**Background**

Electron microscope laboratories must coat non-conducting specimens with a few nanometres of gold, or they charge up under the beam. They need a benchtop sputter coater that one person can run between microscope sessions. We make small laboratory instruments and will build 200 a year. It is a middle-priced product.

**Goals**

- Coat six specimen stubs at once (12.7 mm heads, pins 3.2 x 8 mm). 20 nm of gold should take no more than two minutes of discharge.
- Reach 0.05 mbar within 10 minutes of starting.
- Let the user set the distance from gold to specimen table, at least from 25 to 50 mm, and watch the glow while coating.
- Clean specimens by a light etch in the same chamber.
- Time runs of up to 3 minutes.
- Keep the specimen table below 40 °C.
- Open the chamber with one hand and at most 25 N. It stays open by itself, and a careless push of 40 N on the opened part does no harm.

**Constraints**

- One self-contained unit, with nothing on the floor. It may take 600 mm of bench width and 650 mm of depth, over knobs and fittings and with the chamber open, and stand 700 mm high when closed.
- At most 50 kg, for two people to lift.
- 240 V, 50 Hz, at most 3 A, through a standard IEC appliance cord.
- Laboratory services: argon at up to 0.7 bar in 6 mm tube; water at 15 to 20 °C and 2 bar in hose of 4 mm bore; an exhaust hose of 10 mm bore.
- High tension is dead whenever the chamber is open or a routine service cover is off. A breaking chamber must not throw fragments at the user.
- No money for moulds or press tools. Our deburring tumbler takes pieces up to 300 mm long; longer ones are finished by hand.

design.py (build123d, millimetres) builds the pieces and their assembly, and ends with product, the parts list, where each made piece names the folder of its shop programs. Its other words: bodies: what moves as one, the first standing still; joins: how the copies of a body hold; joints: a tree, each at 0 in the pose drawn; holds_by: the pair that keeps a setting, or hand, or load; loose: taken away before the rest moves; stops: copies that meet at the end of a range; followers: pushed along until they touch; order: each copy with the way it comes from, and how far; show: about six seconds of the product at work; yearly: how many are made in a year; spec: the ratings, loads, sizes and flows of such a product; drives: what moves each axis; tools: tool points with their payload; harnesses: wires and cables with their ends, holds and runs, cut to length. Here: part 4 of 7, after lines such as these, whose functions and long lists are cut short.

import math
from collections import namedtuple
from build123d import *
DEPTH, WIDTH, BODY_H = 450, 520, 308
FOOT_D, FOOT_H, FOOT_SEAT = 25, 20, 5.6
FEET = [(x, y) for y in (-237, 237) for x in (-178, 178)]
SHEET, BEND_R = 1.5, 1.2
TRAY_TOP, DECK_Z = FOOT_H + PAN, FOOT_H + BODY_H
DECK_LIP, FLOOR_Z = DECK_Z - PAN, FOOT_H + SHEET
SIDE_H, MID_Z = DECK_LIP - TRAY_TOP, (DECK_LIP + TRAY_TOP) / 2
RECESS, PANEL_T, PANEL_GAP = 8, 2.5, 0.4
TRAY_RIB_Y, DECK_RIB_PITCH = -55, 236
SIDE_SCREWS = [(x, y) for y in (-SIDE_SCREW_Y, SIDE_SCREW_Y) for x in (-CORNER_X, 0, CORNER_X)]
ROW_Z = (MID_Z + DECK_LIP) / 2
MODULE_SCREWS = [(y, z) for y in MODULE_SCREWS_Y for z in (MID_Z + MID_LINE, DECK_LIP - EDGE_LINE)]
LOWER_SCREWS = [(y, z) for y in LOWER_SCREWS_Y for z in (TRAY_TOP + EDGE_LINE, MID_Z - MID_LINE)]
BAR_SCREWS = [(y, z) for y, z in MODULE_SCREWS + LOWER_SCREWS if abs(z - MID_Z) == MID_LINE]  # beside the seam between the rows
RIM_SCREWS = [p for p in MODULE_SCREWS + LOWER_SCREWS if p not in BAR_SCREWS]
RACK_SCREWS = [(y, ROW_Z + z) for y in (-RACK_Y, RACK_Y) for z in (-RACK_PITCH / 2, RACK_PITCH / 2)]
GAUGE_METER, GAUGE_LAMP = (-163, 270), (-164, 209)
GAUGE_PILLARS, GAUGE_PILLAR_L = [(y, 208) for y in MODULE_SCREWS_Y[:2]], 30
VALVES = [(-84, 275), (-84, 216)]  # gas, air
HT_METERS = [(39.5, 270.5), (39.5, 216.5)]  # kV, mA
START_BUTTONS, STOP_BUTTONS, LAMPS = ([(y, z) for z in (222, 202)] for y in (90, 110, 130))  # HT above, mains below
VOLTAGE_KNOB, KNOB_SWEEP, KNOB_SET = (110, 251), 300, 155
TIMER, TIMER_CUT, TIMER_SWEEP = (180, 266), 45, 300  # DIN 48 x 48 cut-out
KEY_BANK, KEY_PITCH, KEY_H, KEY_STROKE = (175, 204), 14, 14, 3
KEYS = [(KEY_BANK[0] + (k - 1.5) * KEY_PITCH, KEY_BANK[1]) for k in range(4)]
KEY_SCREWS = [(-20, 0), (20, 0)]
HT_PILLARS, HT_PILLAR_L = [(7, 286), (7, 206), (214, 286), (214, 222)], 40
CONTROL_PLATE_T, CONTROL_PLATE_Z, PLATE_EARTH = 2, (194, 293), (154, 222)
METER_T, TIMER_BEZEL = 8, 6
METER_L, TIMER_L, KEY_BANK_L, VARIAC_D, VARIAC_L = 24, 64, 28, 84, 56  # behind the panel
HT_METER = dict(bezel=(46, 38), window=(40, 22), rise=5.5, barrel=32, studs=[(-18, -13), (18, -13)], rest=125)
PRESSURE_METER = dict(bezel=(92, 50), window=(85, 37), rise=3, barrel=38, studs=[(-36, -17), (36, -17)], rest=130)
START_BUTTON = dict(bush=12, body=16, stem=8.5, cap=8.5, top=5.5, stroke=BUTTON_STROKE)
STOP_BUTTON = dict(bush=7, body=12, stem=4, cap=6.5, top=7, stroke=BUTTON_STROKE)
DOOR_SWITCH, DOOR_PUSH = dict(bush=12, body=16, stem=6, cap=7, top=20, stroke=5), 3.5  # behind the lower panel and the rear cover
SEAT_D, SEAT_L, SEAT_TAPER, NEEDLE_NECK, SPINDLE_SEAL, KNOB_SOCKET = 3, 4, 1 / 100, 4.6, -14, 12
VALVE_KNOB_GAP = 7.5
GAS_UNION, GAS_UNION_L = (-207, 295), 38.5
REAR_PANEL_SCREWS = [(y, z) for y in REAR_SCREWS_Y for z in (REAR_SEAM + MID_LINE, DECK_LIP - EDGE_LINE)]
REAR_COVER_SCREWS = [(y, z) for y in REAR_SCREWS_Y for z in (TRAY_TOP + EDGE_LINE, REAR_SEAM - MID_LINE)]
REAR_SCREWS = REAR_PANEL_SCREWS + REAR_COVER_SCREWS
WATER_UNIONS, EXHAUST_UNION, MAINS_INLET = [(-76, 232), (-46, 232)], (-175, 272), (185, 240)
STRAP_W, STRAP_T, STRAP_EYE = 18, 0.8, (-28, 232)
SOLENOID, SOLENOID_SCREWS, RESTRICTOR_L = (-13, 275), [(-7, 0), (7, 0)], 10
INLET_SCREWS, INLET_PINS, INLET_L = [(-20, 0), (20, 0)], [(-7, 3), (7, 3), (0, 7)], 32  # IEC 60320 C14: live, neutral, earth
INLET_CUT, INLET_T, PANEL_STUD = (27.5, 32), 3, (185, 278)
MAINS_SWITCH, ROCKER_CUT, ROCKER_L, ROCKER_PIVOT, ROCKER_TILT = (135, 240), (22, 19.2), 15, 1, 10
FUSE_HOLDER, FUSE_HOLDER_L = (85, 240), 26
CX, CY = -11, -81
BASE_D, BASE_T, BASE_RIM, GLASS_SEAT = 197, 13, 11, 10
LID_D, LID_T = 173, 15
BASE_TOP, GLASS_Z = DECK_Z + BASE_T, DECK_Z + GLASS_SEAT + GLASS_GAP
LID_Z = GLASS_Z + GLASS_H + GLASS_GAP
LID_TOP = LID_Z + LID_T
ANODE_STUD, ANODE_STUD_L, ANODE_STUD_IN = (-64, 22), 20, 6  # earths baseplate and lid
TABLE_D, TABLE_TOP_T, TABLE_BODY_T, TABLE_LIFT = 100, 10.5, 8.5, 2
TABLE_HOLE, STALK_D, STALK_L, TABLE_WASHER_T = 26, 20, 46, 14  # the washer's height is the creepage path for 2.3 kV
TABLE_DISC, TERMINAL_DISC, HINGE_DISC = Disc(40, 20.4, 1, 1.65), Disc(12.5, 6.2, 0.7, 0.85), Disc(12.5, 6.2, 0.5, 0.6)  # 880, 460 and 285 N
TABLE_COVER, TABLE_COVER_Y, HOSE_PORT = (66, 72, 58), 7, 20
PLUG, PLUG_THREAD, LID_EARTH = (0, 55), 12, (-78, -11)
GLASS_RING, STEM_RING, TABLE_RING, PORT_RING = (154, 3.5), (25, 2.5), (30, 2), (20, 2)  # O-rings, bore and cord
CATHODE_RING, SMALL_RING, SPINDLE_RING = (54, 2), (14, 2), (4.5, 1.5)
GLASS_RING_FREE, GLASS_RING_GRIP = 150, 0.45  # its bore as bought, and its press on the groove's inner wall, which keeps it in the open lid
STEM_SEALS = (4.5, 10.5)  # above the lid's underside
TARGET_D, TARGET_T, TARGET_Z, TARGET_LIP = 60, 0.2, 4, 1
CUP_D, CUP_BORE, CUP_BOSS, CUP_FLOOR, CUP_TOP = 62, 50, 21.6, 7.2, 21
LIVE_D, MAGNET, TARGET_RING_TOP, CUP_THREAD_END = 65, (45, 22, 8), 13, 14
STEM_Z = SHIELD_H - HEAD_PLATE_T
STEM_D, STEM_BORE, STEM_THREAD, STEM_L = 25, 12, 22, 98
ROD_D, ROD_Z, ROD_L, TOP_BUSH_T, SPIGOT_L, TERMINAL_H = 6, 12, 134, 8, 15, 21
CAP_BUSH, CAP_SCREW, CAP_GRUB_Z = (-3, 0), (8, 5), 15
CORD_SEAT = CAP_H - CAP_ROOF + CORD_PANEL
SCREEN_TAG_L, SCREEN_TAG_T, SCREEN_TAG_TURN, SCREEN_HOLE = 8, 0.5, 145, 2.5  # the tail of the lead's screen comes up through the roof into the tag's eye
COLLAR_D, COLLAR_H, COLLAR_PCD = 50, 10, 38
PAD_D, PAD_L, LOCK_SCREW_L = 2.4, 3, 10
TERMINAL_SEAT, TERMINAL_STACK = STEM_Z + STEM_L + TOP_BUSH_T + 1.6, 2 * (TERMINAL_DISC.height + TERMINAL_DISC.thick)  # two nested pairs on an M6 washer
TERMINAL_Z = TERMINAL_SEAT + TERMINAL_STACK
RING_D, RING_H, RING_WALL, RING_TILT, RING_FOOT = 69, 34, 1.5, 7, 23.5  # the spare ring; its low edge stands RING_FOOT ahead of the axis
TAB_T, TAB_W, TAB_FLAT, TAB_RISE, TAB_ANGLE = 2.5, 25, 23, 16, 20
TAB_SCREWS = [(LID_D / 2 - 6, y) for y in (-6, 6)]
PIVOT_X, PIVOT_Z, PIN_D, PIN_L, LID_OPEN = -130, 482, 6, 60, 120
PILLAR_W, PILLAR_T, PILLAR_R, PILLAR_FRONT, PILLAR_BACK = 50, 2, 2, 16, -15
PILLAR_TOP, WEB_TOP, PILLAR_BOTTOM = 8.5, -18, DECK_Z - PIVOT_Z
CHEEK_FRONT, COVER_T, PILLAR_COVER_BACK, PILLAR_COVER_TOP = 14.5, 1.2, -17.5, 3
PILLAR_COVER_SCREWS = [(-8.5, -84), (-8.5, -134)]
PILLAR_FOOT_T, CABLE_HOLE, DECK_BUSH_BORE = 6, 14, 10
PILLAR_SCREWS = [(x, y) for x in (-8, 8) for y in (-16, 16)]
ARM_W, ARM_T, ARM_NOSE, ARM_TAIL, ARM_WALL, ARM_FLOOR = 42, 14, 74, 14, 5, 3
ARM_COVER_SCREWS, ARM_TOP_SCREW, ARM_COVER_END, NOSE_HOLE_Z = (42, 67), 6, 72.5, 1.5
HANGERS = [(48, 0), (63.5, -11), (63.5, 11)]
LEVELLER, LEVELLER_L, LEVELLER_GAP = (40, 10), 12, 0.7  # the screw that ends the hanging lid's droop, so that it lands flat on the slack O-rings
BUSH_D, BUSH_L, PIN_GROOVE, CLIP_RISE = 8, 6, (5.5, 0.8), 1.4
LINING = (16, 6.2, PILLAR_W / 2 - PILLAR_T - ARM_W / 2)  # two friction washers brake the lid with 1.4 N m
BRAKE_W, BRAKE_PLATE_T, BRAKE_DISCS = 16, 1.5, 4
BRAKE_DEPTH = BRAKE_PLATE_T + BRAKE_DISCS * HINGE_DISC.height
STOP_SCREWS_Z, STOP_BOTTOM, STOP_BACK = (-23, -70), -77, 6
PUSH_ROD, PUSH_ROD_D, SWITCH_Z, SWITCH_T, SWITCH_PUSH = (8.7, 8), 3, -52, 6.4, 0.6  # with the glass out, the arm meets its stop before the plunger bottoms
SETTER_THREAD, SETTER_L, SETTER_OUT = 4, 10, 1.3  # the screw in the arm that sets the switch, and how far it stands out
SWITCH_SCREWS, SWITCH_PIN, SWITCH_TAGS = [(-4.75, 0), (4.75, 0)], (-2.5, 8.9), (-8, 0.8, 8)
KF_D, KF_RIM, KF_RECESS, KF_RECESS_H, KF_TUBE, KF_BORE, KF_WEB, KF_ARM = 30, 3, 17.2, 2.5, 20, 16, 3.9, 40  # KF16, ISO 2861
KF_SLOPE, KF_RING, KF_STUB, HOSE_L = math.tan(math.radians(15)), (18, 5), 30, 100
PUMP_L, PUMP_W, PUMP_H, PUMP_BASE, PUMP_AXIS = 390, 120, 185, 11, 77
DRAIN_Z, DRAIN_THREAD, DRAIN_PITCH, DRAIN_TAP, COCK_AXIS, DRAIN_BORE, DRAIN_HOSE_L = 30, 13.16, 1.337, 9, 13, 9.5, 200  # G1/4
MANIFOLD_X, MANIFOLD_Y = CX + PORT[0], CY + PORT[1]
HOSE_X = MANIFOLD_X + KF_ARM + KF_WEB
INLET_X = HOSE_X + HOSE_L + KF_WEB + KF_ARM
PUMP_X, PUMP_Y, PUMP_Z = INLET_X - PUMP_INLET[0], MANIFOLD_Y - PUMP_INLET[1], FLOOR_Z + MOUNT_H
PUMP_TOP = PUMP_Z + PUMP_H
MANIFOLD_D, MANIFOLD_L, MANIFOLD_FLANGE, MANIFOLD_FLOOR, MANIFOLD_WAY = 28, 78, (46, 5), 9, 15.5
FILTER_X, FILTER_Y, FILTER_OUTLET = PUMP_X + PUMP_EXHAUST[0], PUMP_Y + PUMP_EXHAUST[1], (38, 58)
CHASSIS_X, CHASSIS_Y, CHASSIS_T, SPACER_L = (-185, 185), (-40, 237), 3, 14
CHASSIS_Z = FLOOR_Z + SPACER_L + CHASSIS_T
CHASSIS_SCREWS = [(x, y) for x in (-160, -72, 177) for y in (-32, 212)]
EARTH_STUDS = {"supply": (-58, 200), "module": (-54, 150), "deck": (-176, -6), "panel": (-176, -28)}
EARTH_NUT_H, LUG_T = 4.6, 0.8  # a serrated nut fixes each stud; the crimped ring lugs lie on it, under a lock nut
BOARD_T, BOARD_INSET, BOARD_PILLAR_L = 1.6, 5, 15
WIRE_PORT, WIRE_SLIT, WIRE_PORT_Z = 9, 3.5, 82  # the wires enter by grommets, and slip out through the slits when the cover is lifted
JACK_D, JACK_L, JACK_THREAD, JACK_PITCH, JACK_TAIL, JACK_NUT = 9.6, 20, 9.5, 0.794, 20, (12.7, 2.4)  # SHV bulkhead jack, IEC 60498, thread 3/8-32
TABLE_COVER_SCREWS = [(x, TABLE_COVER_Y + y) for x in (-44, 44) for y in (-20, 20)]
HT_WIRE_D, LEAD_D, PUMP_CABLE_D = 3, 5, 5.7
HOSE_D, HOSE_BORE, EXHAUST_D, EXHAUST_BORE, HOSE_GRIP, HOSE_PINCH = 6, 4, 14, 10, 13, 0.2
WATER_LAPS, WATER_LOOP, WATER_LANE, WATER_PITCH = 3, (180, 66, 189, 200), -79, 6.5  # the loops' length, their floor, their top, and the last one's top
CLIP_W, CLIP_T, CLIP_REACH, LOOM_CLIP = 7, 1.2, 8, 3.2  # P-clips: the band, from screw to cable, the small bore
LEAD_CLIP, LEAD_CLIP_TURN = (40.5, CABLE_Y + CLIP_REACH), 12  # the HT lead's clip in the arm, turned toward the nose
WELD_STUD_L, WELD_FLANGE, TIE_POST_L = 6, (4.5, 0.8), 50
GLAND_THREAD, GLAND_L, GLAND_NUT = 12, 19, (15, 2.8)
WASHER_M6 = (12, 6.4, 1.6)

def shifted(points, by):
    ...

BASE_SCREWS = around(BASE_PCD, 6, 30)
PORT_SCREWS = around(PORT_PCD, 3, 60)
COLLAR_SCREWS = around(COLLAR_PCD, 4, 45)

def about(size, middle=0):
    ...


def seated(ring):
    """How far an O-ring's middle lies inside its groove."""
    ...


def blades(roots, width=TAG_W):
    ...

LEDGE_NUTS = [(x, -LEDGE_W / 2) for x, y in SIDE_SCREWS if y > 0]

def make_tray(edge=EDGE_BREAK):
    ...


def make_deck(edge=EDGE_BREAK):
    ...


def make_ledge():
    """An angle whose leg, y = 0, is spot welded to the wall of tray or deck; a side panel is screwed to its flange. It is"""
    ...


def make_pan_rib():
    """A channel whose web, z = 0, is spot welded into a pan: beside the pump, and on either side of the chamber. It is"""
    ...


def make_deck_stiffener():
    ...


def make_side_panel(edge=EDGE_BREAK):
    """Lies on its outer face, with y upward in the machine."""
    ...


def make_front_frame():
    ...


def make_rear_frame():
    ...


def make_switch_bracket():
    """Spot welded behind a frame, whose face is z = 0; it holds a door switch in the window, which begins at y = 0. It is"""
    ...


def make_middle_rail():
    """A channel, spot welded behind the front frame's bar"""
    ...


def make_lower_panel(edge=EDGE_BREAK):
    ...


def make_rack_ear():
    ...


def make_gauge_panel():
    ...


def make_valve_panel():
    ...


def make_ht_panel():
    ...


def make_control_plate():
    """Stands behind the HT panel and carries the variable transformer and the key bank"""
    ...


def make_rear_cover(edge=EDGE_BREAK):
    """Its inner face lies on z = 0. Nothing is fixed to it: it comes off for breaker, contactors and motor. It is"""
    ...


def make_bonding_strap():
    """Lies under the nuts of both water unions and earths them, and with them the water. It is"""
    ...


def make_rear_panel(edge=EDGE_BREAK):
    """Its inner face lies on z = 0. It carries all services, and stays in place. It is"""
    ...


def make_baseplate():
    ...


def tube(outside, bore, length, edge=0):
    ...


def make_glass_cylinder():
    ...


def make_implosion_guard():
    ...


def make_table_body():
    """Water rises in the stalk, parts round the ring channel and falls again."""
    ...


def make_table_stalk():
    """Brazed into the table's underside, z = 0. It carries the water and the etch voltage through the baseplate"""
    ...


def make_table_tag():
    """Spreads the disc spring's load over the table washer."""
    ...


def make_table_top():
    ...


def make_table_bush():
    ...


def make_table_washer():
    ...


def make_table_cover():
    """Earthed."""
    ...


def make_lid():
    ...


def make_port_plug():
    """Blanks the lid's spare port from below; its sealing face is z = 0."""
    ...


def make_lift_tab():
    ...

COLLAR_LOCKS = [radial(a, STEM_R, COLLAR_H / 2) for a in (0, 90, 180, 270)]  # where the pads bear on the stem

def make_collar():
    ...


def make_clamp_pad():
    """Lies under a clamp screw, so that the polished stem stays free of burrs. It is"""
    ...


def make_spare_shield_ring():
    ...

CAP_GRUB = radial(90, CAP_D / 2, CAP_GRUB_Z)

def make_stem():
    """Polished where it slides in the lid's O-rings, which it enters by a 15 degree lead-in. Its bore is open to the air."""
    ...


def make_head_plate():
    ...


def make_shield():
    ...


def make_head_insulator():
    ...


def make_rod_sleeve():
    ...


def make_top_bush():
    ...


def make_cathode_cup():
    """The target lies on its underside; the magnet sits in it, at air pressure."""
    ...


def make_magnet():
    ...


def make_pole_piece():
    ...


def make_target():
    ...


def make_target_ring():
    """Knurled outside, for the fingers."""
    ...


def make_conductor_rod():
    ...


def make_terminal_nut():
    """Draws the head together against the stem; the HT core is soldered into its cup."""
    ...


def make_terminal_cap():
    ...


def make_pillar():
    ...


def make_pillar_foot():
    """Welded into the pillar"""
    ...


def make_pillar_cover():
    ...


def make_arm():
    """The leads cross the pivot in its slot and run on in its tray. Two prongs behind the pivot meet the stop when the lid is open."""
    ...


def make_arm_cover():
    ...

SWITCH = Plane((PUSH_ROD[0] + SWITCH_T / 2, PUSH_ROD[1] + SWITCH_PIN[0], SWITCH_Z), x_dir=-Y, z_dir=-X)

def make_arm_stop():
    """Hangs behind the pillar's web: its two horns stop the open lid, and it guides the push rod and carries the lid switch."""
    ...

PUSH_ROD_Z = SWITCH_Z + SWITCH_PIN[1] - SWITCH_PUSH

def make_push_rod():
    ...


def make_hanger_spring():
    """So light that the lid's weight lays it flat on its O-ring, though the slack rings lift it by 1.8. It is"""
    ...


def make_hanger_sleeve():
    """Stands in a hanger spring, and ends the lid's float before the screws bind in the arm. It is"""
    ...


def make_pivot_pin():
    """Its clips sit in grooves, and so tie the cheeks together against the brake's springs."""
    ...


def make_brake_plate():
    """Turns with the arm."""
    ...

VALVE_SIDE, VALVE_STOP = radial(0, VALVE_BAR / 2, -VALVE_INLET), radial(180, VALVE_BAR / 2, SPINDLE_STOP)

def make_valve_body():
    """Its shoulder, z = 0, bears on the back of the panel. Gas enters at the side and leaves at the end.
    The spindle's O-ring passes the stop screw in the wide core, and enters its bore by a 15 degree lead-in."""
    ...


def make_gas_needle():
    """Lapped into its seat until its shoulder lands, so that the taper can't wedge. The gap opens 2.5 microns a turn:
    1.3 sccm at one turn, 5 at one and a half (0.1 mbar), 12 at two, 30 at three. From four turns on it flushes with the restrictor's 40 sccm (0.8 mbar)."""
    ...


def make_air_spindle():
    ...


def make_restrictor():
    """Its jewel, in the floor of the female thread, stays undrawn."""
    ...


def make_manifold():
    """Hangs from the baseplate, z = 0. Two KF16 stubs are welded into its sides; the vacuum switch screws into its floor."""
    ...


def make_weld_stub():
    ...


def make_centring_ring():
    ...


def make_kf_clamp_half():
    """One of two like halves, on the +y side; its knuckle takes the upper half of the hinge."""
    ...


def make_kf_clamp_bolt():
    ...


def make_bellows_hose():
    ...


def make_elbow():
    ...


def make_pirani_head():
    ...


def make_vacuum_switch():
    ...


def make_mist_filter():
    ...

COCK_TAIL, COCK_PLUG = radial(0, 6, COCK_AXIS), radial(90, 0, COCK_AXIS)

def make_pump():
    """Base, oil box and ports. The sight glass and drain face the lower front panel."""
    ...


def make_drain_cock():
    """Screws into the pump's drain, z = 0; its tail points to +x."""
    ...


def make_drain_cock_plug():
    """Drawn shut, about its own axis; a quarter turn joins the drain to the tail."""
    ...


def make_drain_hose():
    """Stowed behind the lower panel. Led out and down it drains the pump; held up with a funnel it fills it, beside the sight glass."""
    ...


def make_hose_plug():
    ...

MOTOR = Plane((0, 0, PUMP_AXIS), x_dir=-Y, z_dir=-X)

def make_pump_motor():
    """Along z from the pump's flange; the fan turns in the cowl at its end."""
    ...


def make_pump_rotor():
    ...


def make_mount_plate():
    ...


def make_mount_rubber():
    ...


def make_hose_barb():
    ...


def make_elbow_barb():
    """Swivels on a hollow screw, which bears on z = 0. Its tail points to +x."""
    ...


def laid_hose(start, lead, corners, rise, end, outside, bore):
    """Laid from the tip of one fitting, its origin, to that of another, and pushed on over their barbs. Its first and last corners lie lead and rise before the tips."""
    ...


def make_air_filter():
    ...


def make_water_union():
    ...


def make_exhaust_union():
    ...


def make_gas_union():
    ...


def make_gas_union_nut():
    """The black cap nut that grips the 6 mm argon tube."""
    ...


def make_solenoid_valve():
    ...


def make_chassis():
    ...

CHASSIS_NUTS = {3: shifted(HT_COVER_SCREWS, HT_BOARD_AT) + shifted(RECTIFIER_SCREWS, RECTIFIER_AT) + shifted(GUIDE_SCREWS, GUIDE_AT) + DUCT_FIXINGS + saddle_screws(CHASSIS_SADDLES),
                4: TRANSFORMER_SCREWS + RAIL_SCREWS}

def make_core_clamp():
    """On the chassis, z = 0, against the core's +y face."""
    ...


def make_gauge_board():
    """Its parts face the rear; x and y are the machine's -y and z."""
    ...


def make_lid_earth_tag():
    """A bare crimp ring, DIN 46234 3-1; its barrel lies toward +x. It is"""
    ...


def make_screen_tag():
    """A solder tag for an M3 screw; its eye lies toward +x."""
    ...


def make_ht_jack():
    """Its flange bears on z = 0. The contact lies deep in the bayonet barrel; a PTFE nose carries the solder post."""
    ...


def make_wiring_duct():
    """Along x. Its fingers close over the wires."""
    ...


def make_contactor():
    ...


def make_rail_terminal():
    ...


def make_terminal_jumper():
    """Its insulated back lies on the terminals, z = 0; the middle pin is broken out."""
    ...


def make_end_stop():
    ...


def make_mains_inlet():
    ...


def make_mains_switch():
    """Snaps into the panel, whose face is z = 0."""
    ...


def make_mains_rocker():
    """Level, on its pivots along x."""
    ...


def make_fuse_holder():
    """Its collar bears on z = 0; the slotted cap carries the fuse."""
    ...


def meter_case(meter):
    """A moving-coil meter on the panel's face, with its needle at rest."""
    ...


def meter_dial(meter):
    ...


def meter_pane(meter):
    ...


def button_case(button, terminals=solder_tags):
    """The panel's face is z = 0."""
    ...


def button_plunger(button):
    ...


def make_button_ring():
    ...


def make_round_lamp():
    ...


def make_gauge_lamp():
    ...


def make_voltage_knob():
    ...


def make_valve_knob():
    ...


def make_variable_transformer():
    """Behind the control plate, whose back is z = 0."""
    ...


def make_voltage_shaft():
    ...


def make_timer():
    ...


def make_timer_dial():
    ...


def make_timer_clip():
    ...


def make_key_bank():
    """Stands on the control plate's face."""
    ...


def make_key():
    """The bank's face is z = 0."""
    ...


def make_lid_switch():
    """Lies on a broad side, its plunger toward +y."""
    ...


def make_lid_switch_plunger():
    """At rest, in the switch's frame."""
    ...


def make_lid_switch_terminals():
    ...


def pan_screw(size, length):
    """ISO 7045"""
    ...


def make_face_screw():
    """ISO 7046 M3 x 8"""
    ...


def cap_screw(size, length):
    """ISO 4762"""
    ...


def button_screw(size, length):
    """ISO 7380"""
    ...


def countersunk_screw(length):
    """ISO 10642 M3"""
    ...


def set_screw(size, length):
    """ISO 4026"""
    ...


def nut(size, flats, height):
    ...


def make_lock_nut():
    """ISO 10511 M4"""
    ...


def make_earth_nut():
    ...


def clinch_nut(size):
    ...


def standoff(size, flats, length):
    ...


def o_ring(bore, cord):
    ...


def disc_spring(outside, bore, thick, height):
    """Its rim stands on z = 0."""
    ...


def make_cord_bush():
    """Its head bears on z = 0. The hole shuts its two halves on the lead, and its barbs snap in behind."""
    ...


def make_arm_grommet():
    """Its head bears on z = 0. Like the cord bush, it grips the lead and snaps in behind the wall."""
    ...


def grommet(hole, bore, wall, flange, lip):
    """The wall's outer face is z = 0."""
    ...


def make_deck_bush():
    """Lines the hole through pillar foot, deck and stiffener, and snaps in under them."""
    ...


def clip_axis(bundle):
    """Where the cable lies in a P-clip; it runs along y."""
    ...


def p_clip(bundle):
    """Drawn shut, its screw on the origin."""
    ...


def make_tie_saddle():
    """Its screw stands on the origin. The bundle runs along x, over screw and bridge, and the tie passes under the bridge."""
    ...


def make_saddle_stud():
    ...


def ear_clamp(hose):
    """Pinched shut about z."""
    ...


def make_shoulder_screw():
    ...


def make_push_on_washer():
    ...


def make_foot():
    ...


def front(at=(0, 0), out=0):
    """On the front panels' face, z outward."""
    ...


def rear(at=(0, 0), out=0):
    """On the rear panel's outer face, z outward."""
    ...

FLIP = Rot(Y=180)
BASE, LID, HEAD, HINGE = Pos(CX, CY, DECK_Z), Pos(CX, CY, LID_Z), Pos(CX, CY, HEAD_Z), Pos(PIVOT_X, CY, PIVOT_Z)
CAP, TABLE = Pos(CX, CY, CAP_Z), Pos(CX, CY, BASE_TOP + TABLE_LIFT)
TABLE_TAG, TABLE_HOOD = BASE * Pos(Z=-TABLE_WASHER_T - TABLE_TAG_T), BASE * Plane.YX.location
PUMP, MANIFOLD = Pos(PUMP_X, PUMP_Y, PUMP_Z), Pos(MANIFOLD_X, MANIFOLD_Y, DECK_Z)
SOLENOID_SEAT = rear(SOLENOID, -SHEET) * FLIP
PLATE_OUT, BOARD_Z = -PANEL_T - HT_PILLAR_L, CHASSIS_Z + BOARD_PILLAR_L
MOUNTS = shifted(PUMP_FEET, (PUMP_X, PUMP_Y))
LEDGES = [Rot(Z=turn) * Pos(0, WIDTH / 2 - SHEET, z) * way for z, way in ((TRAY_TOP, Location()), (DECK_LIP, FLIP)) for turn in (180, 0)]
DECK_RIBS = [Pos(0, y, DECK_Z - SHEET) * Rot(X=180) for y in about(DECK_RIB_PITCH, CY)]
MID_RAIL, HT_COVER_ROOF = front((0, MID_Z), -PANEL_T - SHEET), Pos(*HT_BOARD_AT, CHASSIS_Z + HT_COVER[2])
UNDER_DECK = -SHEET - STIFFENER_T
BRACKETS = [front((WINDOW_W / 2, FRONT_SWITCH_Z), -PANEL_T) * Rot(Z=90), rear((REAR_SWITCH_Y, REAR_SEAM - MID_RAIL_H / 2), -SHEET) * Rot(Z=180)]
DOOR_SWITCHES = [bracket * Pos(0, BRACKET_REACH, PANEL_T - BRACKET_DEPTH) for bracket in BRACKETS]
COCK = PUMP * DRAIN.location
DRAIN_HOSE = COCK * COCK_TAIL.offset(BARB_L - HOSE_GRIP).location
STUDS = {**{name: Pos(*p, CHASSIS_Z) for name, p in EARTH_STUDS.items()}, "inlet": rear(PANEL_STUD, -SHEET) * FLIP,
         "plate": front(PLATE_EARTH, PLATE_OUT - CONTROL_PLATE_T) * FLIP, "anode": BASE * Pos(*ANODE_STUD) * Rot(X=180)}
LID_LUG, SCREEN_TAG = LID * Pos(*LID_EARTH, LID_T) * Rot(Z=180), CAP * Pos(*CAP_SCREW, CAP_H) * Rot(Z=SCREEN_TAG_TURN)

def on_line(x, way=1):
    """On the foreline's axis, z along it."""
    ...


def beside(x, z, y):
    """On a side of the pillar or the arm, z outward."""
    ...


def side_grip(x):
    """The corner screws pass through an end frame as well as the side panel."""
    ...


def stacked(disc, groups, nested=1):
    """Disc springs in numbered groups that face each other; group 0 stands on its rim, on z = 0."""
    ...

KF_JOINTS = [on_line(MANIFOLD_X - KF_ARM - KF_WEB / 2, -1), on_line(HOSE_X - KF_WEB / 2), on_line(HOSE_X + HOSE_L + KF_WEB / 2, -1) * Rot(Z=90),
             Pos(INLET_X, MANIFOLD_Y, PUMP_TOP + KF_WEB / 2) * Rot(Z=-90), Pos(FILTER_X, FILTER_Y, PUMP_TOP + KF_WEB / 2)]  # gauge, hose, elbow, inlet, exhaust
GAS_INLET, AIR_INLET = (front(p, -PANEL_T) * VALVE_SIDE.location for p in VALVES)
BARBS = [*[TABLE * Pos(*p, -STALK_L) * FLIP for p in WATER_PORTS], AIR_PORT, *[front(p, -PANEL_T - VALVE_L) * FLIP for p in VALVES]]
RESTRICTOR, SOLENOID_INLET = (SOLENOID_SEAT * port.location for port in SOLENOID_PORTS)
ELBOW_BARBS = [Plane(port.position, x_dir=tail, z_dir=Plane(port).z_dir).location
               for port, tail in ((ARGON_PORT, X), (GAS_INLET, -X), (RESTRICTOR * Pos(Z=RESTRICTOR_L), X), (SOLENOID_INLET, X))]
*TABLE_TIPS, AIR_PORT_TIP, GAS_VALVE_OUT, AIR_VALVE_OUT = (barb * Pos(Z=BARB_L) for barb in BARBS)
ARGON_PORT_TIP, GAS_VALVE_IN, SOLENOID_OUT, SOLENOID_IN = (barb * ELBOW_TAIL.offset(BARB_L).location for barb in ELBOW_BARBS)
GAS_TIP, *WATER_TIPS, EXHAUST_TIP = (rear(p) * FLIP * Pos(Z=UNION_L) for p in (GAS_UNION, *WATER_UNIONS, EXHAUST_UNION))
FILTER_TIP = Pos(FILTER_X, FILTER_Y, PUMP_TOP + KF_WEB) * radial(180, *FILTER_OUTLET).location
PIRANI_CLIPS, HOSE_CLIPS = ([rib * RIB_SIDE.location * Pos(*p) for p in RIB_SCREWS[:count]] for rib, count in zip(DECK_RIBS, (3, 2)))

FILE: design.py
ARM_CLIP = HINGE * Pos(*LEAD_CLIP, ARM_FLOOR - ARM_T / 2) * Rot(Z=LEAD_CLIP_TURN - 90)


def in_clip(clip, bundle):
    return (clip * Pos(clip_axis(bundle))).position


def water_loops(lane):
    """The corners of a water hose's loops beside the pump. The two hoses lie side by side, in the lanes 0 and 1."""
    length, low, high, last = WATER_LOOP
    lanes = [WATER_LANE + (2 * lap + lane) * WATER_PITCH for lap in range(WATER_LAPS)]
    laps = [(x, y, z) for y in lanes for x, z in ((CX, high), (CX, low), (CX + length, low), (CX + length, high))]
    return [*laps[1:-1], (CX + length, lanes[-1], last), (CX - length / 4, lanes[-1], last)]


HOSE_RUN = in_clip(HOSE_CLIPS[0], HOSE_D)
AIR_RISE = AIR_PORT_TIP.position.Z - AIR_VALVE_OUT.position.Z
Hose = namedtuple("Hose", "start lead corners rise end outside bore", defaults=(HOSE_D, HOSE_BORE))
GAS_HOSES = {
    "Argon supply hose": Hose(GAS_TIP, 84, [], 77, SOLENOID_IN),
    "Argon feed hose": Hose(SOLENOID_OUT, 24, [(x, HOSE_RUN.Y, HOSE_RUN.Z) for x in (-118, 65)], 35, GAS_VALVE_IN),
    "Argon bleed hose": Hose(GAS_VALVE_OUT, 27, [], 27, ARGON_PORT_TIP),
    "Air hose": Hose(AIR_VALVE_OUT, 25, [], AIR_RISE, AIR_PORT_TIP)}
WATER_HOSES = {  # The table is live in etch. Each hose holds 1.8 m of water, 3 megohms from the tap, and ends on an earthed union: 0.7 mA
    "Water flow hose": Hose(WATER_TIPS[0], 40, water_loops(0)[::-1], 85, TABLE_TIPS[0]),
    "Water return hose": Hose(TABLE_TIPS[1], 85, water_loops(1), 40, WATER_TIPS[1])}
HOSES = GAS_HOSES | WATER_HOSES
EXHAUST_HOSE = Hose(FILTER_TIP, 50, [], 50, EXHAUST_TIP, EXHAUST_D, EXHAUST_BORE)


if __name__ == "__main__":
    m3x5, m3x6, m3x8, m4x8, m5x10 = pan_screw(3, 5), pan_screw(3, 6), pan_screw(3, 8), pan_screw(4, 8), pan_screw(5, 10)
    cap_m4x10, cap_m4x12, cap_m4x16, cap_m4x60 = (cap_screw(4, length) for length in (10, 12, 16, 60))
    cap_m2x8, cap_m6x16 = cap_screw(2, 8), cap_screw(6, 16)
    button_m3x8, button_m3x10, button_m6x8, face_screw = button_screw(3, 8), button_screw(3, LOCK_SCREW_L), button_screw(6, 8), make_face_screw()
    sunk_m3x8, sunk_m3x16, earth_nut = countersunk_screw(8), countersunk_screw(16), make_earth_nut()
    nut_m3, nut_m8, nut_m10, nut_m12, nut_m14 = nut(3, 5.5, 2.4), nut(8, 10, 2), nut(10, 14, 3), nut(12, 15, 2.5), nut(14, 17, 2.5)
    lock_nut, clinch_m3, clinch_m4, clinch_m5 = make_lock_nut(), clinch_nut(3), clinch_nut(4), clinch_nut(5)
    spacer, board_pillar, gauge_pillar, ht_pillar = standoff(4, 7, SPACER_L), standoff(3, 5.5, BOARD_PILLAR_L), standoff(3, 5.5, GAUGE_PILLAR_L), standoff(3, 5.5, HT_PILLAR_L)
    foot, ledge, side_panel, rack_ear, core_clamp = make_foot(), make_ledge(), make_side_panel(), make_rack_ear(), make_core_clamp()
    mount_plate, mount_rubber, weld_stub, hose_barb, elbow_barb = make_mount_plate(), make_mount_rubber(), make_weld_stub(), make_hose_barb(), make_elbow_barb()
    centring_ring, centring_seal, kf_clamp_half, kf_clamp_bolt = make_centring_ring(), o_ring(*KF_RING), make_kf_clamp_half(), make_kf_clamp_bolt()
    glass_seal = o_ring(GLASS_RING[0] - 2 * GLASS_RING_GRIP, GLASS_RING[1])
    stem_seal, table_seal, small_seal, spindle_seal = (o_ring(*r) for r in (STEM_RING, TABLE_RING, SMALL_RING, SPINDLE_RING))
    pivot_bush, washer_m6, push_on_washer = tube(BUSH_D, PIN_D, BUSH_L), tube(*WASHER_M6), make_push_on_washer()
    shoulder_screw, hanger_spring, hanger_sleeve = make_shoulder_screw(), make_hanger_spring(), make_hanger_sleeve()
    valve_body, valve_knob, water_union, contactor, rail_terminal = make_valve_body(), make_valve_knob(), make_water_union(), make_contactor(), make_rail_terminal()
    ht_meter, ht_dial, ht_pane = meter_case(HT_METER), meter_dial(HT_METER), meter_pane(HT_METER)
    start_case, start_plunger, stop_case, stop_plunger = button_case(START_BUTTON), button_plunger(START_BUTTON), button_case(STOP_BUTTON), button_plunger(STOP_BUTTON)
    button_ring, round_lamp, key, wiring_duct = make_button_ring(), make_round_lamp(), make_key(), make_wiring_duct()
    pan_rib, clamp_pad, end_stop, gland_nut = make_pan_rib(), make_clamp_pad(), make_end_stop(), nut(GLAND_THREAD, *GLAND_NUT)
    hose_clip, loom_clip, hose_clamp, exhaust_clamp = p_clip(HOSE_D), p_clip(LOOM_CLIP), ear_clamp(HOSE_D - HOSE_PINCH), ear_clamp(EXHAUST_D - HOSE_PINCH)
    hoses = {name: line.start * laid_hose(*line) for name, line in HOSES.items()}
    tie_saddle, saddle_stud, tie_post, terminal_jumper = make_tie_saddle(), make_saddle_stud(), standoff(3, 5.5, TIE_POST_L), make_terminal_jumper()
    ht_jack, jack_nut = make_ht_jack(), nut(JACK_THREAD, *JACK_NUT)
    switch_bracket, door_case, door_plunger = make_switch_bracket(), button_case(DOOR_SWITCH, blades), button_plunger(DOOR_SWITCH)
    friction_washer, hinge_disc, terminal_disc, wire_grommet = tube(*LINING), disc_spring(*HINGE_DISC), disc_spring(*TERMINAL_DISC), grommet(WIRE_PORT, 6, SHEET, 12, 1.5)

    assembly = Compound(children=[
        Pos(Z=FOOT_H) * make_tray(),  # Tray-1
        Pos(Z=DECK_Z) * make_deck(),  # Deck-1

        Pos(Z=DECK_Z - SHEET) * make_deck_stiffener(),  # Deck stiffener-1
        *[Pos(0, side * WIDTH / 2, MID_Z) * Rot(X=side * 90) * side_panel for side in (-1, 1)],  # Side panel
        front(out=-PANEL_T) * make_front_frame(),  # Front frame-1
        MID_RAIL * make_middle_rail(),  # Middle rail-1
        rear(out=-SHEET) * make_rear_frame(),  # Rear frame-1
        *[front(p, -PANEL_T - SHEET) * FLIP * clinch_m3 for p in RIM_SCREWS],  # Frame nut
        *[front(p, -PANEL_T - 2 * SHEET) * FLIP * clinch_m3 for p in BAR_SCREWS],  # Rail nut
        *[rear(p, -2 * SHEET) * FLIP * clinch_m3 for p in REAR_SCREWS],  # Rear frame nut
        *[place * switch_bracket for place in BRACKETS],  # Switch bracket
        *[place * door_case for place in DOOR_SWITCHES],  # Door switch
        *[place * Pos(Z=-DOOR_PUSH) * door_plunger for place in DOOR_SWITCHES],  # Door switch plunger
        *[place * Pos(Z=SHEET - PANEL_T) * nut_m12 for place in DOOR_SWITCHES],  # Door switch nut
        *[Pos(*p, FOOT_H) * foot for p in FEET],  # Foot
        *[Pos(*p, FOOT_H - FOOT_SEAT) * FLIP * m5x10 for p in FEET],  # Foot screw
        *[Pos(*p, FLOOR_Z) * clinch_m5 for p in FEET],  # Foot nut
        *[place * ledge for place in LEDGES],  # Ledge
        *[place * Pos(*p, -SHEET) * FLIP * clinch_m4 for place in LEDGES for p in LEDGE_NUTS],  # Ledge nut
        *[place * pan_rib for place in (Pos(0, TRAY_RIB_Y, FLOOR_Z), *DECK_RIBS)],  # Pan rib
        *[Pos(*p, TRAY_TOP + side_grip(p[0])) * cap_m4x10 for p in SIDE_SCREWS],  # Tray screw
        *[Pos(*p, DECK_LIP - side_grip(p[0])) * FLIP * cap_m4x10 for p in SIDE_SCREWS],  # Deck screw
        Pos(PIVOT_X, CY, DECK_Z + PILLAR_FOOT_T) * make_deck_bush(),  # Deck bush-1

        front() * make_lower_panel(),  # Lower panel-1
        *[front(p) * m3x8 for p in LOWER_SCREWS],  # Lower panel screw
        *[front((0, ROW_Z)) * Rot(Z=turn) * rack_ear for turn in (180, 0)],  # Rack ear
        *[front(p) * m4x8 for p in RACK_SCREWS],  # Rack screw
        *[front(p, -PANEL_T - SHEET) * FLIP * clinch_m4 for p in RACK_SCREWS],  # Rack nut
        *[front(p) * m3x8 for p in MODULE_SCREWS],  # Module screw

        front() * make_gauge_panel(),  # Gauge panel-1
        front(GAUGE_METER) * meter_case(PRESSURE_METER),  # Pressure meter-1
        front(GAUGE_METER) * meter_dial(PRESSURE_METER),  # Pressure meter dial-1
        front(GAUGE_METER) * meter_pane(PRESSURE_METER),  # Pressure meter window-1
        *[front(p, -PANEL_T) * FLIP * nut_m3 for p in shifted(PRESSURE_METER["studs"], GAUGE_METER)],  # Meter nut
        front(GAUGE_LAMP) * make_gauge_lamp(),  # Gauge lamp-1
        *[front(p, -PANEL_T) * FLIP * nut_m8 for p in (GAUGE_LAMP, *LAMPS)],  # Lamp nut
        *[front(p, -PANEL_T) * FLIP * gauge_pillar for p in GAUGE_PILLARS],  # Gauge standoff
        *[front(p) * face_screw for p in GAUGE_PILLARS + HT_PILLARS],  # Face screw
        front(out=-PANEL_T - GAUGE_PILLAR_L) * FLIP * make_gauge_board(),  # Gauge board-1
        *[front(p, -PANEL_T - GAUGE_PILLAR_L - BOARD_T) * FLIP * m3x6 for p in GAUGE_PILLARS],  # Gauge board screw

        front() * make_valve_panel(),  # Valve panel-1
        *[front(p, -PANEL_T) * valve_body for p in VALVES],  # Valve body
        *[front(p) * nut_m14 for p in VALVES],  # Valve nut
        front(VALVES[0], -PANEL_T) * make_gas_needle(),  # Gas needle-1
        front(VALVES[1], -PANEL_T) * make_air_spindle(),  # Air spindle-1
        *[front(p, SPINDLE_SEAL - PANEL_T) * spindle_seal for p in VALVES],  # Spindle seal
        *[front(p, -PANEL_T) * VALVE_STOP.location * button_m3x8 for p in VALVES],  # Spindle stop screw
        *[front(p, VALVE_KNOB_GAP) * valve_knob for p in VALVES],  # Valve knob
        AIR_INLET * make_air_filter(),  # Air filter-1
        *[place * hose_barb for place in BARBS],  # Hose barb
        *[place * elbow_barb for place in ELBOW_BARBS],  # Elbow barb

        front() * make_ht_panel(),  # HT panel-1
        *[front(p) * ht_meter for p in HT_METERS],  # HT meter
        *[front(p) * ht_dial for p in HT_METERS],  # HT meter dial
        *[front(p) * ht_pane for p in HT_METERS],  # HT meter window
        *[front(p, -PANEL_T) * FLIP * nut_m3 for at in HT_METERS for p in shifted(HT_METER["studs"], at)],  # Meter nut
        *[front(p) * start_case for p in START_BUTTONS],  # Start switch
        *[front(p) * start_plunger for p in START_BUTTONS],  # Start button
        *[front(p) * nut_m12 for p in START_BUTTONS],  # Start switch nut
        *[front(p) * stop_case for p in STOP_BUTTONS],  # Stop switch
        *[front(p) * stop_plunger for p in STOP_BUTTONS],  # Stop button
        *[front(p) * button_ring for p in STOP_BUTTONS],  # Stop switch nut
        front(LAMPS[0]) * round_lamp,  # HT lamp-1
        front(LAMPS[1]) * round_lamp,  # Mains lamp-1
        front(TIMER) * make_timer(),  # Timer-1
        front(TIMER, TIMER_BEZEL) * make_timer_dial(),  # Timer dial-1
        front(TIMER, -PANEL_T) * make_timer_clip(),  # Timer clip-1
        *[front(p, -PANEL_T) * FLIP * ht_pillar for p in HT_PILLARS],  # Plate standoff
        front(out=PLATE_OUT) * make_control_plate(),  # Control plate-1
        *[front(p, PLATE_OUT - CONTROL_PLATE_T) * FLIP * m3x6 for p in HT_PILLARS],  # Control plate screw
        front(VOLTAGE_KNOB, PLATE_OUT - CONTROL_PLATE_T) * make_variable_transformer(),  # Variable transformer-1
        front(VOLTAGE_KNOB, PLATE_OUT - CONTROL_PLATE_T) * Rot(Z=-KNOB_SET) * make_voltage_shaft(),  # Voltage shaft-1
        front(VOLTAGE_KNOB, PLATE_OUT) * nut_m10,  # Variable transformer nut-1
        front(VOLTAGE_KNOB, 1) * Rot(Z=-KNOB_SET) * make_voltage_knob(),  # Voltage knob-1
        front(KEY_BANK, PLATE_OUT) * make_key_bank(),  # Mode switch-1
        front(KEYS[0], PLATE_OUT + KEY_BANK_L) * key,  # White key-1
        *[front(p, PLATE_OUT + KEY_BANK_L) * key for p in KEYS[1:]],  # Black key
        *[front(p, PLATE_OUT - CONTROL_PLATE_T) * FLIP * m3x6 for p in shifted(KEY_SCREWS, KEY_BANK)],  # Mode switch screw

        rear(out=-SHEET) * FLIP * make_rear_panel(),  # Rear panel-1
        *[rear(p) * m3x6 for p in REAR_PANEL_SCREWS],  # Rear panel screw
        rear(out=-SHEET) * FLIP * make_rear_cover(),  # Rear cover-1
        *[rear(p) * m3x6 for p in REAR_COVER_SCREWS],  # Rear cover screw
        rear(GAS_UNION) * make_gas_union(),  # Gas union-1
        rear(GAS_UNION, GAS_UNION_L) * make_gas_union_nut(),  # Gas union cap-1
        rear(GAS_UNION, -SHEET) * FLIP * nut_m8,  # Gas union nut-1
        *[rear(p) * water_union for p in WATER_UNIONS],  # Water union
        rear(out=-SHEET) * FLIP * make_bonding_strap(),  # Bonding strap-1
        *[rear(p, -SHEET - STRAP_T) * FLIP * nut_m10 for p in WATER_UNIONS],  # Water union nut
        rear(EXHAUST_UNION) * make_exhaust_union(),  # Exhaust union-1
        rear(EXHAUST_UNION, -SHEET) * FLIP * nut_m14,  # Exhaust union nut-1
        SOLENOID_SEAT * make_solenoid_valve(),  # Solenoid valve-1
        RESTRICTOR * make_restrictor(),  # Restrictor-1
        *[rear(p) * m3x6 for p in shifted(SOLENOID_SCREWS, SOLENOID)],  # Solenoid screw
        rear(MAINS_INLET) * make_mains_inlet(),  # Mains inlet-1
        *[rear(p, INLET_T + 0.16) * sunk_m3x8 for p in shifted(INLET_SCREWS, MAINS_INLET)],  # Inlet screw
        *[rear(p, -SHEET) * FLIP * nut_m3 for p in shifted(INLET_SCREWS, MAINS_INLET)],  # Inlet nut
        rear(MAINS_SWITCH) * make_mains_switch(),  # Mains switch-1
        rear(MAINS_SWITCH, ROCKER_PIVOT) * Rot(X=ROCKER_TILT) * make_mains_rocker(),  # Mains rocker-1
        rear(FUSE_HOLDER) * make_fuse_holder(),  # Fuse holder-1
        rear(FUSE_HOLDER, -SHEET) * FLIP * gland_nut,  # Holder nut-1

        *[Pos(*p, FLOOR_Z) * mount_plate for p in MOUNTS],  # Mount lower plate
        *[Pos(*p, FLOOR_Z) * mount_rubber for p in MOUNTS],  # Mount rubber
        *[Pos(*p, PUMP_Z) * FLIP * mount_plate for p in MOUNTS],  # Mount upper plate
        *[Pos(*p, FOOT_H) * FLIP * washer_m6 for p in MOUNTS],  # Mount washer
        *[Pos(*p, FOOT_H - WASHER_M6[2]) * FLIP * button_m6x8 for p in MOUNTS],  # Mount screw
        *[Pos(*p, PUMP_Z + PUMP_BASE) * cap_m6x16 for p in MOUNTS],  # Pump screw
        PUMP * make_pump(),  # Pump-1
        PUMP * MOTOR.location * make_pump_motor(),  # Pump motor-1
        PUMP * MOTOR.location * make_pump_rotor(),  # Pump rotor-1
        COCK * make_drain_cock(),  # Drain cock-1
        COCK * COCK_PLUG.location * make_drain_cock_plug(),  # Drain cock plug-1
        DRAIN_HOSE * make_drain_hose(),  # Drain hose-1
        DRAIN_HOSE * Pos(Z=HOSE_GRIP / 2) * Rot(Z=180) * exhaust_clamp,  # Drain clamp-1
        DRAIN_HOSE * Pos(Z=DRAIN_HOSE_L) * FLIP * make_hose_plug(),  # Hose plug-1
        Pos(FILTER_X, FILTER_Y, PUMP_TOP + KF_WEB) * make_mist_filter(),  # Mist filter-1
        Pos(INLET_X, MANIFOLD_Y, PUMP_TOP + KF_WEB) * make_elbow(),  # Elbow-1
        on_line(HOSE_X) * make_bellows_hose(),  # Bellows hose-1
        on_line(MANIFOLD_X - KF_ARM - KF_WEB, -1) * make_pirani_head(),  # Pirani head-1
        *[place * centring_ring for place in KF_JOINTS],  # Centring ring
        *[place * centring_seal for place in KF_JOINTS],  # Centring seal
        *[place * Rot(X=turn) * kf_clamp_half for place in KF_JOINTS for turn in (0, 180)],  # KF clamp half
        *[place * kf_clamp_bolt for place in KF_JOINTS],  # KF clamp bolt
        MANIFOLD * make_manifold(),  # Manifold-1
        *[on_line(MANIFOLD_X + way * KF_ARM, -way) * weld_stub for way in (-1, 1)],  # Weld stub
        MANIFOLD * Pos(Z=-seated(PORT_RING)) * o_ring(*PORT_RING),  # Manifold seal-1
        *[MANIFOLD * Pos(*p, -MANIFOLD_FLANGE[1]) * FLIP * cap_m4x10 for p in PORT_SCREWS],  # Manifold screw
        MANIFOLD * Pos(Z=-MANIFOLD_L) * FLIP * make_vacuum_switch(),  # Vacuum switch-1
        MANIFOLD * Pos(Z=-MANIFOLD_L - seated(SMALL_RING)) * small_seal,  # Vacuum switch seal-1

        BASE * make_baseplate(),  # Baseplate-1
        *[BASE * Pos(*p, UNDER_DECK) * FLIP * cap_m4x12 for p in BASE_SCREWS],  # Baseplate screw
        STUDS["anode"] * Pos(Z=ANODE_STUD_L - ANODE_STUD_IN) * set_screw(4, ANODE_STUD_L),  # Anode stud-1
        *[Pos(CX, CY, z) * glass_seal for z in (DECK_Z + GLASS_SEAT - seated(GLASS_RING), LID_Z + seated(GLASS_RING))],  # Glass seal
        Pos(CX, CY, GLASS_Z) * make_glass_cylinder(),  # Glass cylinder-1
        BASE * Pos(Z=BASE_RIM) * make_implosion_guard(),  # Implosion guard-1
        BASE * Pos(Z=BASE_T) * make_table_bush(),  # Table bush-1
        *[TABLE * Pos(Z=z) * table_seal for z in (-TABLE_LIFT - seated(TABLE_RING), seated(TABLE_RING))],  # Table seal
        TABLE * make_table_body(),  # Table body-1
        TABLE * make_table_stalk(),  # Table stalk-1
        TABLE * Pos(Z=TABLE_BODY_T) * make_table_top(),  # Table top-1
        BASE * FLIP * make_table_washer(),  # Table washer-1
        TABLE_TAG * make_table_tag(),  # Table tag-1
        TABLE_TAG * FLIP * disc_spring(*TABLE_DISC),  # Table spring-1
        TABLE_TAG * FLIP * Pos(Z=TABLE_DISC.height) * nut(STALK_D, 30, 10),  # Table nut-1
        TABLE_HOOD * make_table_cover(),  # Table cover-1
        TABLE_HOOD * Pos(Z=TABLE_COVER[2] + SHEET) * grommet(HOSE_PORT, 16, SHEET, 24, 1.5),  # Hose grommet-1
        *[BASE * Pos(*p, -SHEET) * FLIP * m3x6 for p in TABLE_COVER_SCREWS],  # Table cover screw

        HINGE * make_pillar(),  # Pillar-1
        HINGE * Pos(Z=PILLAR_BOTTOM) * make_pillar_foot(),  # Pillar foot-1
        *[HINGE * Pos(*p, PILLAR_BOTTOM + UNDER_DECK) * FLIP * cap_m4x12 for p in PILLAR_SCREWS],  # Pillar screw
        HINGE * make_pillar_cover(),  # Pillar cover-1
        *[beside(*p, y) * m3x5 for y in about(PILLAR_W + 2 * COVER_T) for p in PILLAR_COVER_SCREWS],  # Pillar cover screw
        *[beside(*p, y) * FLIP * clinch_m3 for y in about(PILLAR_W - 2 * PILLAR_T) for p in PILLAR_COVER_SCREWS],  # Pillar nut
        HINGE * make_arm_stop(),  # Arm stop-1
        *[HINGE * Pos(PILLAR_FRONT, 0, z) * Rot(Y=90) * button_m3x8 for z in STOP_SCREWS_Z],  # Arm stop screw
        HINGE * SWITCH.location * make_lid_switch(),  # Lid switch-1
        HINGE * SWITCH.location * Pos(Y=-SWITCH_PUSH) * make_lid_switch_plunger(),  # Lid switch plunger-1
        HINGE * SWITCH.location * make_lid_switch_terminals(),  # Lid switch terminals-1
        *[HINGE * SWITCH.location * Pos(*p, SWITCH_T) * cap_m2x8 for p in SWITCH_SCREWS],  # Lid switch screw
        HINGE * Pos(*PUSH_ROD, PUSH_ROD_Z) * make_push_rod(),  # Push rod-1
        beside(0, 0, PIN_L / 2) * FLIP * make_pivot_pin(),  # Pivot pin-1
        *[beside(0, 0, y) * push_on_washer for y in about(PILLAR_W)],  # Pivot clip
        *[beside(0, 0, y) * friction_washer for y in about(ARM_W)],  # Friction washer
        beside(0, 0, ARM_W / 2) * FLIP * make_brake_plate(),  # Brake plate-1
        *[beside(0, 0, ARM_W / 2 - BRAKE_DEPTH) * place * hinge_disc for place in stacked(HINGE_DISC, range(BRAKE_DISCS))],  # Brake spring

        HINGE * make_arm(),  # Arm-1
        *[beside(0, 0, y) * FLIP * pivot_bush for y in (-ARM_W / 2, ARM_W / 2 - BRAKE_DEPTH)],  # Pivot bush
        HINGE * Pos(*PUSH_ROD, SETTER_L - SETTER_OUT - ARM_T / 2) * set_screw(SETTER_THREAD, SETTER_L),  # Switch setting screw-1
        HINGE * Pos(ARM_NOSE, 0, NOSE_HOLE_Z) * Rot(Y=90) * make_arm_grommet(),  # Arm grommet-1

        ARM_CLIP * p_clip(LEAD_D),  # Lead clip-1
        ARM_CLIP * Pos(Z=2 * CLIP_T) * m3x6,  # Lead clip screw-1
        HINGE * Pos(*LEVELLER, LID_TOP + LEVELLER_GAP + LEVELLER_L - PIVOT_Z) * set_screw(3, LEVELLER_L),  # Levelling screw-1
        HINGE * Pos(*LEVELLER, ARM_FLOOR - ARM_T / 2) * nut_m3,  # Levelling nut-1
        HINGE * make_arm_cover(),  # Arm cover-1
        *[beside(x, 0, y) * m3x6 for y in about(ARM_W + 2 * COVER_T) for x in ARM_COVER_SCREWS],  # Arm cover screw
        HINGE * Pos(ARM_TOP_SCREW, 0, ARM_T / 2 + COVER_T) * m3x5,  # Arm top screw-1
        *[HINGE * Pos(*p, ARM_FLOOR - ARM_T / 2) * shoulder_screw for p in HANGERS],  # Shoulder screw
        *[HINGE * Pos(*p, LID_TOP - PIVOT_Z) * hanger_spring for p in HANGERS],  # Hanger spring
        *[HINGE * Pos(*p, LID_TOP - PIVOT_Z) * hanger_sleeve for p in HANGERS],  # Hanger sleeve
        LID * make_lid(),  # Lid-1
        *[LID * Pos(Z=z) * stem_seal for z in STEM_SEALS],  # Stem seal
        LID * Pos(*PLUG) * make_port_plug(),  # Port plug-1
        LID * Pos(*PLUG, -seated(SMALL_RING)) * small_seal,  # Port plug seal-1
        LID_LUG * make_lid_earth_tag(),  # Lid earth tag-1
        LID_LUG * Pos(Z=LUG_T) * m3x6,  # Lid earth screw-1
        LID * Pos(Z=LID_T) * make_lift_tab(),  # Lift tab-1
        *[LID * Pos(*p, LID_T + TAB_T) * sunk_m3x8 for p in TAB_SCREWS],  # Tab screw
        LID * Pos(Z=LID_T) * make_collar(),  # Collar-1
        *[LID * Pos(*p, LID_T + COLLAR_H) * sunk_m3x16 for p in COLLAR_SCREWS],  # Collar screw
        *[LID * Pos(Z=LID_T) * seat.location * clamp_pad for seat in COLLAR_LOCKS],  # Clamp pad
        *[LID * Pos(Z=LID_T) * seat.offset(PAD_L + LOCK_SCREW_L).location * button_m3x10 for seat in COLLAR_LOCKS],  # Stem clamp screw
        LID * Pos(RING_FOOT, 0, LID_T + COLLAR_H) * Rot(Y=RING_TILT) * Pos(X=-RING_D / 2) * make_spare_shield_ring(),  # Spare shield ring-1

        HEAD * Pos(Z=STEM_Z) * make_stem(),  # Stem-1
        HEAD * Pos(Z=STEM_Z) * make_head_plate(),  # Head plate-1
        HEAD * make_shield(),  # Shield-1
        HEAD * Pos(Z=CUP_TOP) * make_head_insulator(),  # Head insulator-1
        HEAD * Pos(Z=STEM_Z - seated(SMALL_RING)) * small_seal,  # Insulator seal-1
        HEAD * make_cathode_cup(),  # Cathode cup-1
        HEAD * Pos(Z=CUP_TOP - seated(CATHODE_RING)) * o_ring(*CATHODE_RING),  # Cathode seal-1
        HEAD * Pos(Z=CUP_FLOOR) * make_magnet(),  # Magnet-1
        HEAD * Pos(Z=CUP_FLOOR + MAGNET[2]) * make_pole_piece(),  # Pole piece-1
        HEAD * Pos(Z=TARGET_Z) * make_target(),  # Target-1
        HEAD * make_target_ring(),  # Target ring-1
        HEAD * Pos(Z=ROD_Z) * make_conductor_rod(),  # Conductor rod-1
        HEAD * Pos(Z=STEM_Z) * make_rod_sleeve(),  # Rod sleeve-1
        HEAD * Pos(Z=STEM_Z + STEM_L) * make_top_bush(),  # Top bush-1
        HEAD * Pos(Z=STEM_Z + STEM_L + TOP_BUSH_T) * washer_m6,  # Terminal washer-1
        *[HEAD * Pos(Z=TERMINAL_SEAT + TERMINAL_STACK / 2) * place * terminal_disc for place in stacked(TERMINAL_DISC, (-1, 0), 2)],  # Terminal spring
        HEAD * Pos(Z=TERMINAL_Z) * make_terminal_nut(),  # Terminal nut-1
        CAP * make_terminal_cap(),  # Terminal cap-1
        CAP * CAP_GRUB.location * set_screw(4, 5),  # Cap set screw-1
        SCREEN_TAG * make_screen_tag(),  # Screen tag-1
        SCREEN_TAG * Pos(Z=SCREEN_TAG_T) * m3x5,  # Screen screw-1
        CAP * Pos(*CAP_BUSH, CORD_SEAT) * make_cord_bush(),  # Cord bush-1

        Pos(Z=CHASSIS_Z) * make_chassis(),  # Chassis-1
        *[Pos(*p, CHASSIS_Z - CHASSIS_T) * FLIP * clinch_m3 for p in CHASSIS_NUTS[3]],  # Small chassis nut
        *[Pos(*p, CHASSIS_Z - CHASSIS_T) * FLIP * clinch_m4 for p in CHASSIS_NUTS[4]],  # Chassis nut
        *[Pos(*p, FLOOR_Z) * spacer for p in CHASSIS_SCREWS],  # Chassis standoff
        *[Pos(*p, FOOT_H) * FLIP * m4x8 for p in CHASSIS_SCREWS],  # Chassis screw
        *[Pos(*p, CHASSIS_Z) * m4x8 for p in CHASSIS_SCREWS],  # Chassis screw
        *[Pos(*p, CHASSIS_Z - CHASSIS_T) * FLIP * cap_m4x16 for p in EARTH_STUDS.values()],  # Earth stud
        *[place * cap_m4x16 for place in (rear(PANEL_STUD), front(PLATE_EARTH, PLATE_OUT))],  # Earth stud
        *[place * earth_nut for place in STUDS.values()],  # Earth nut
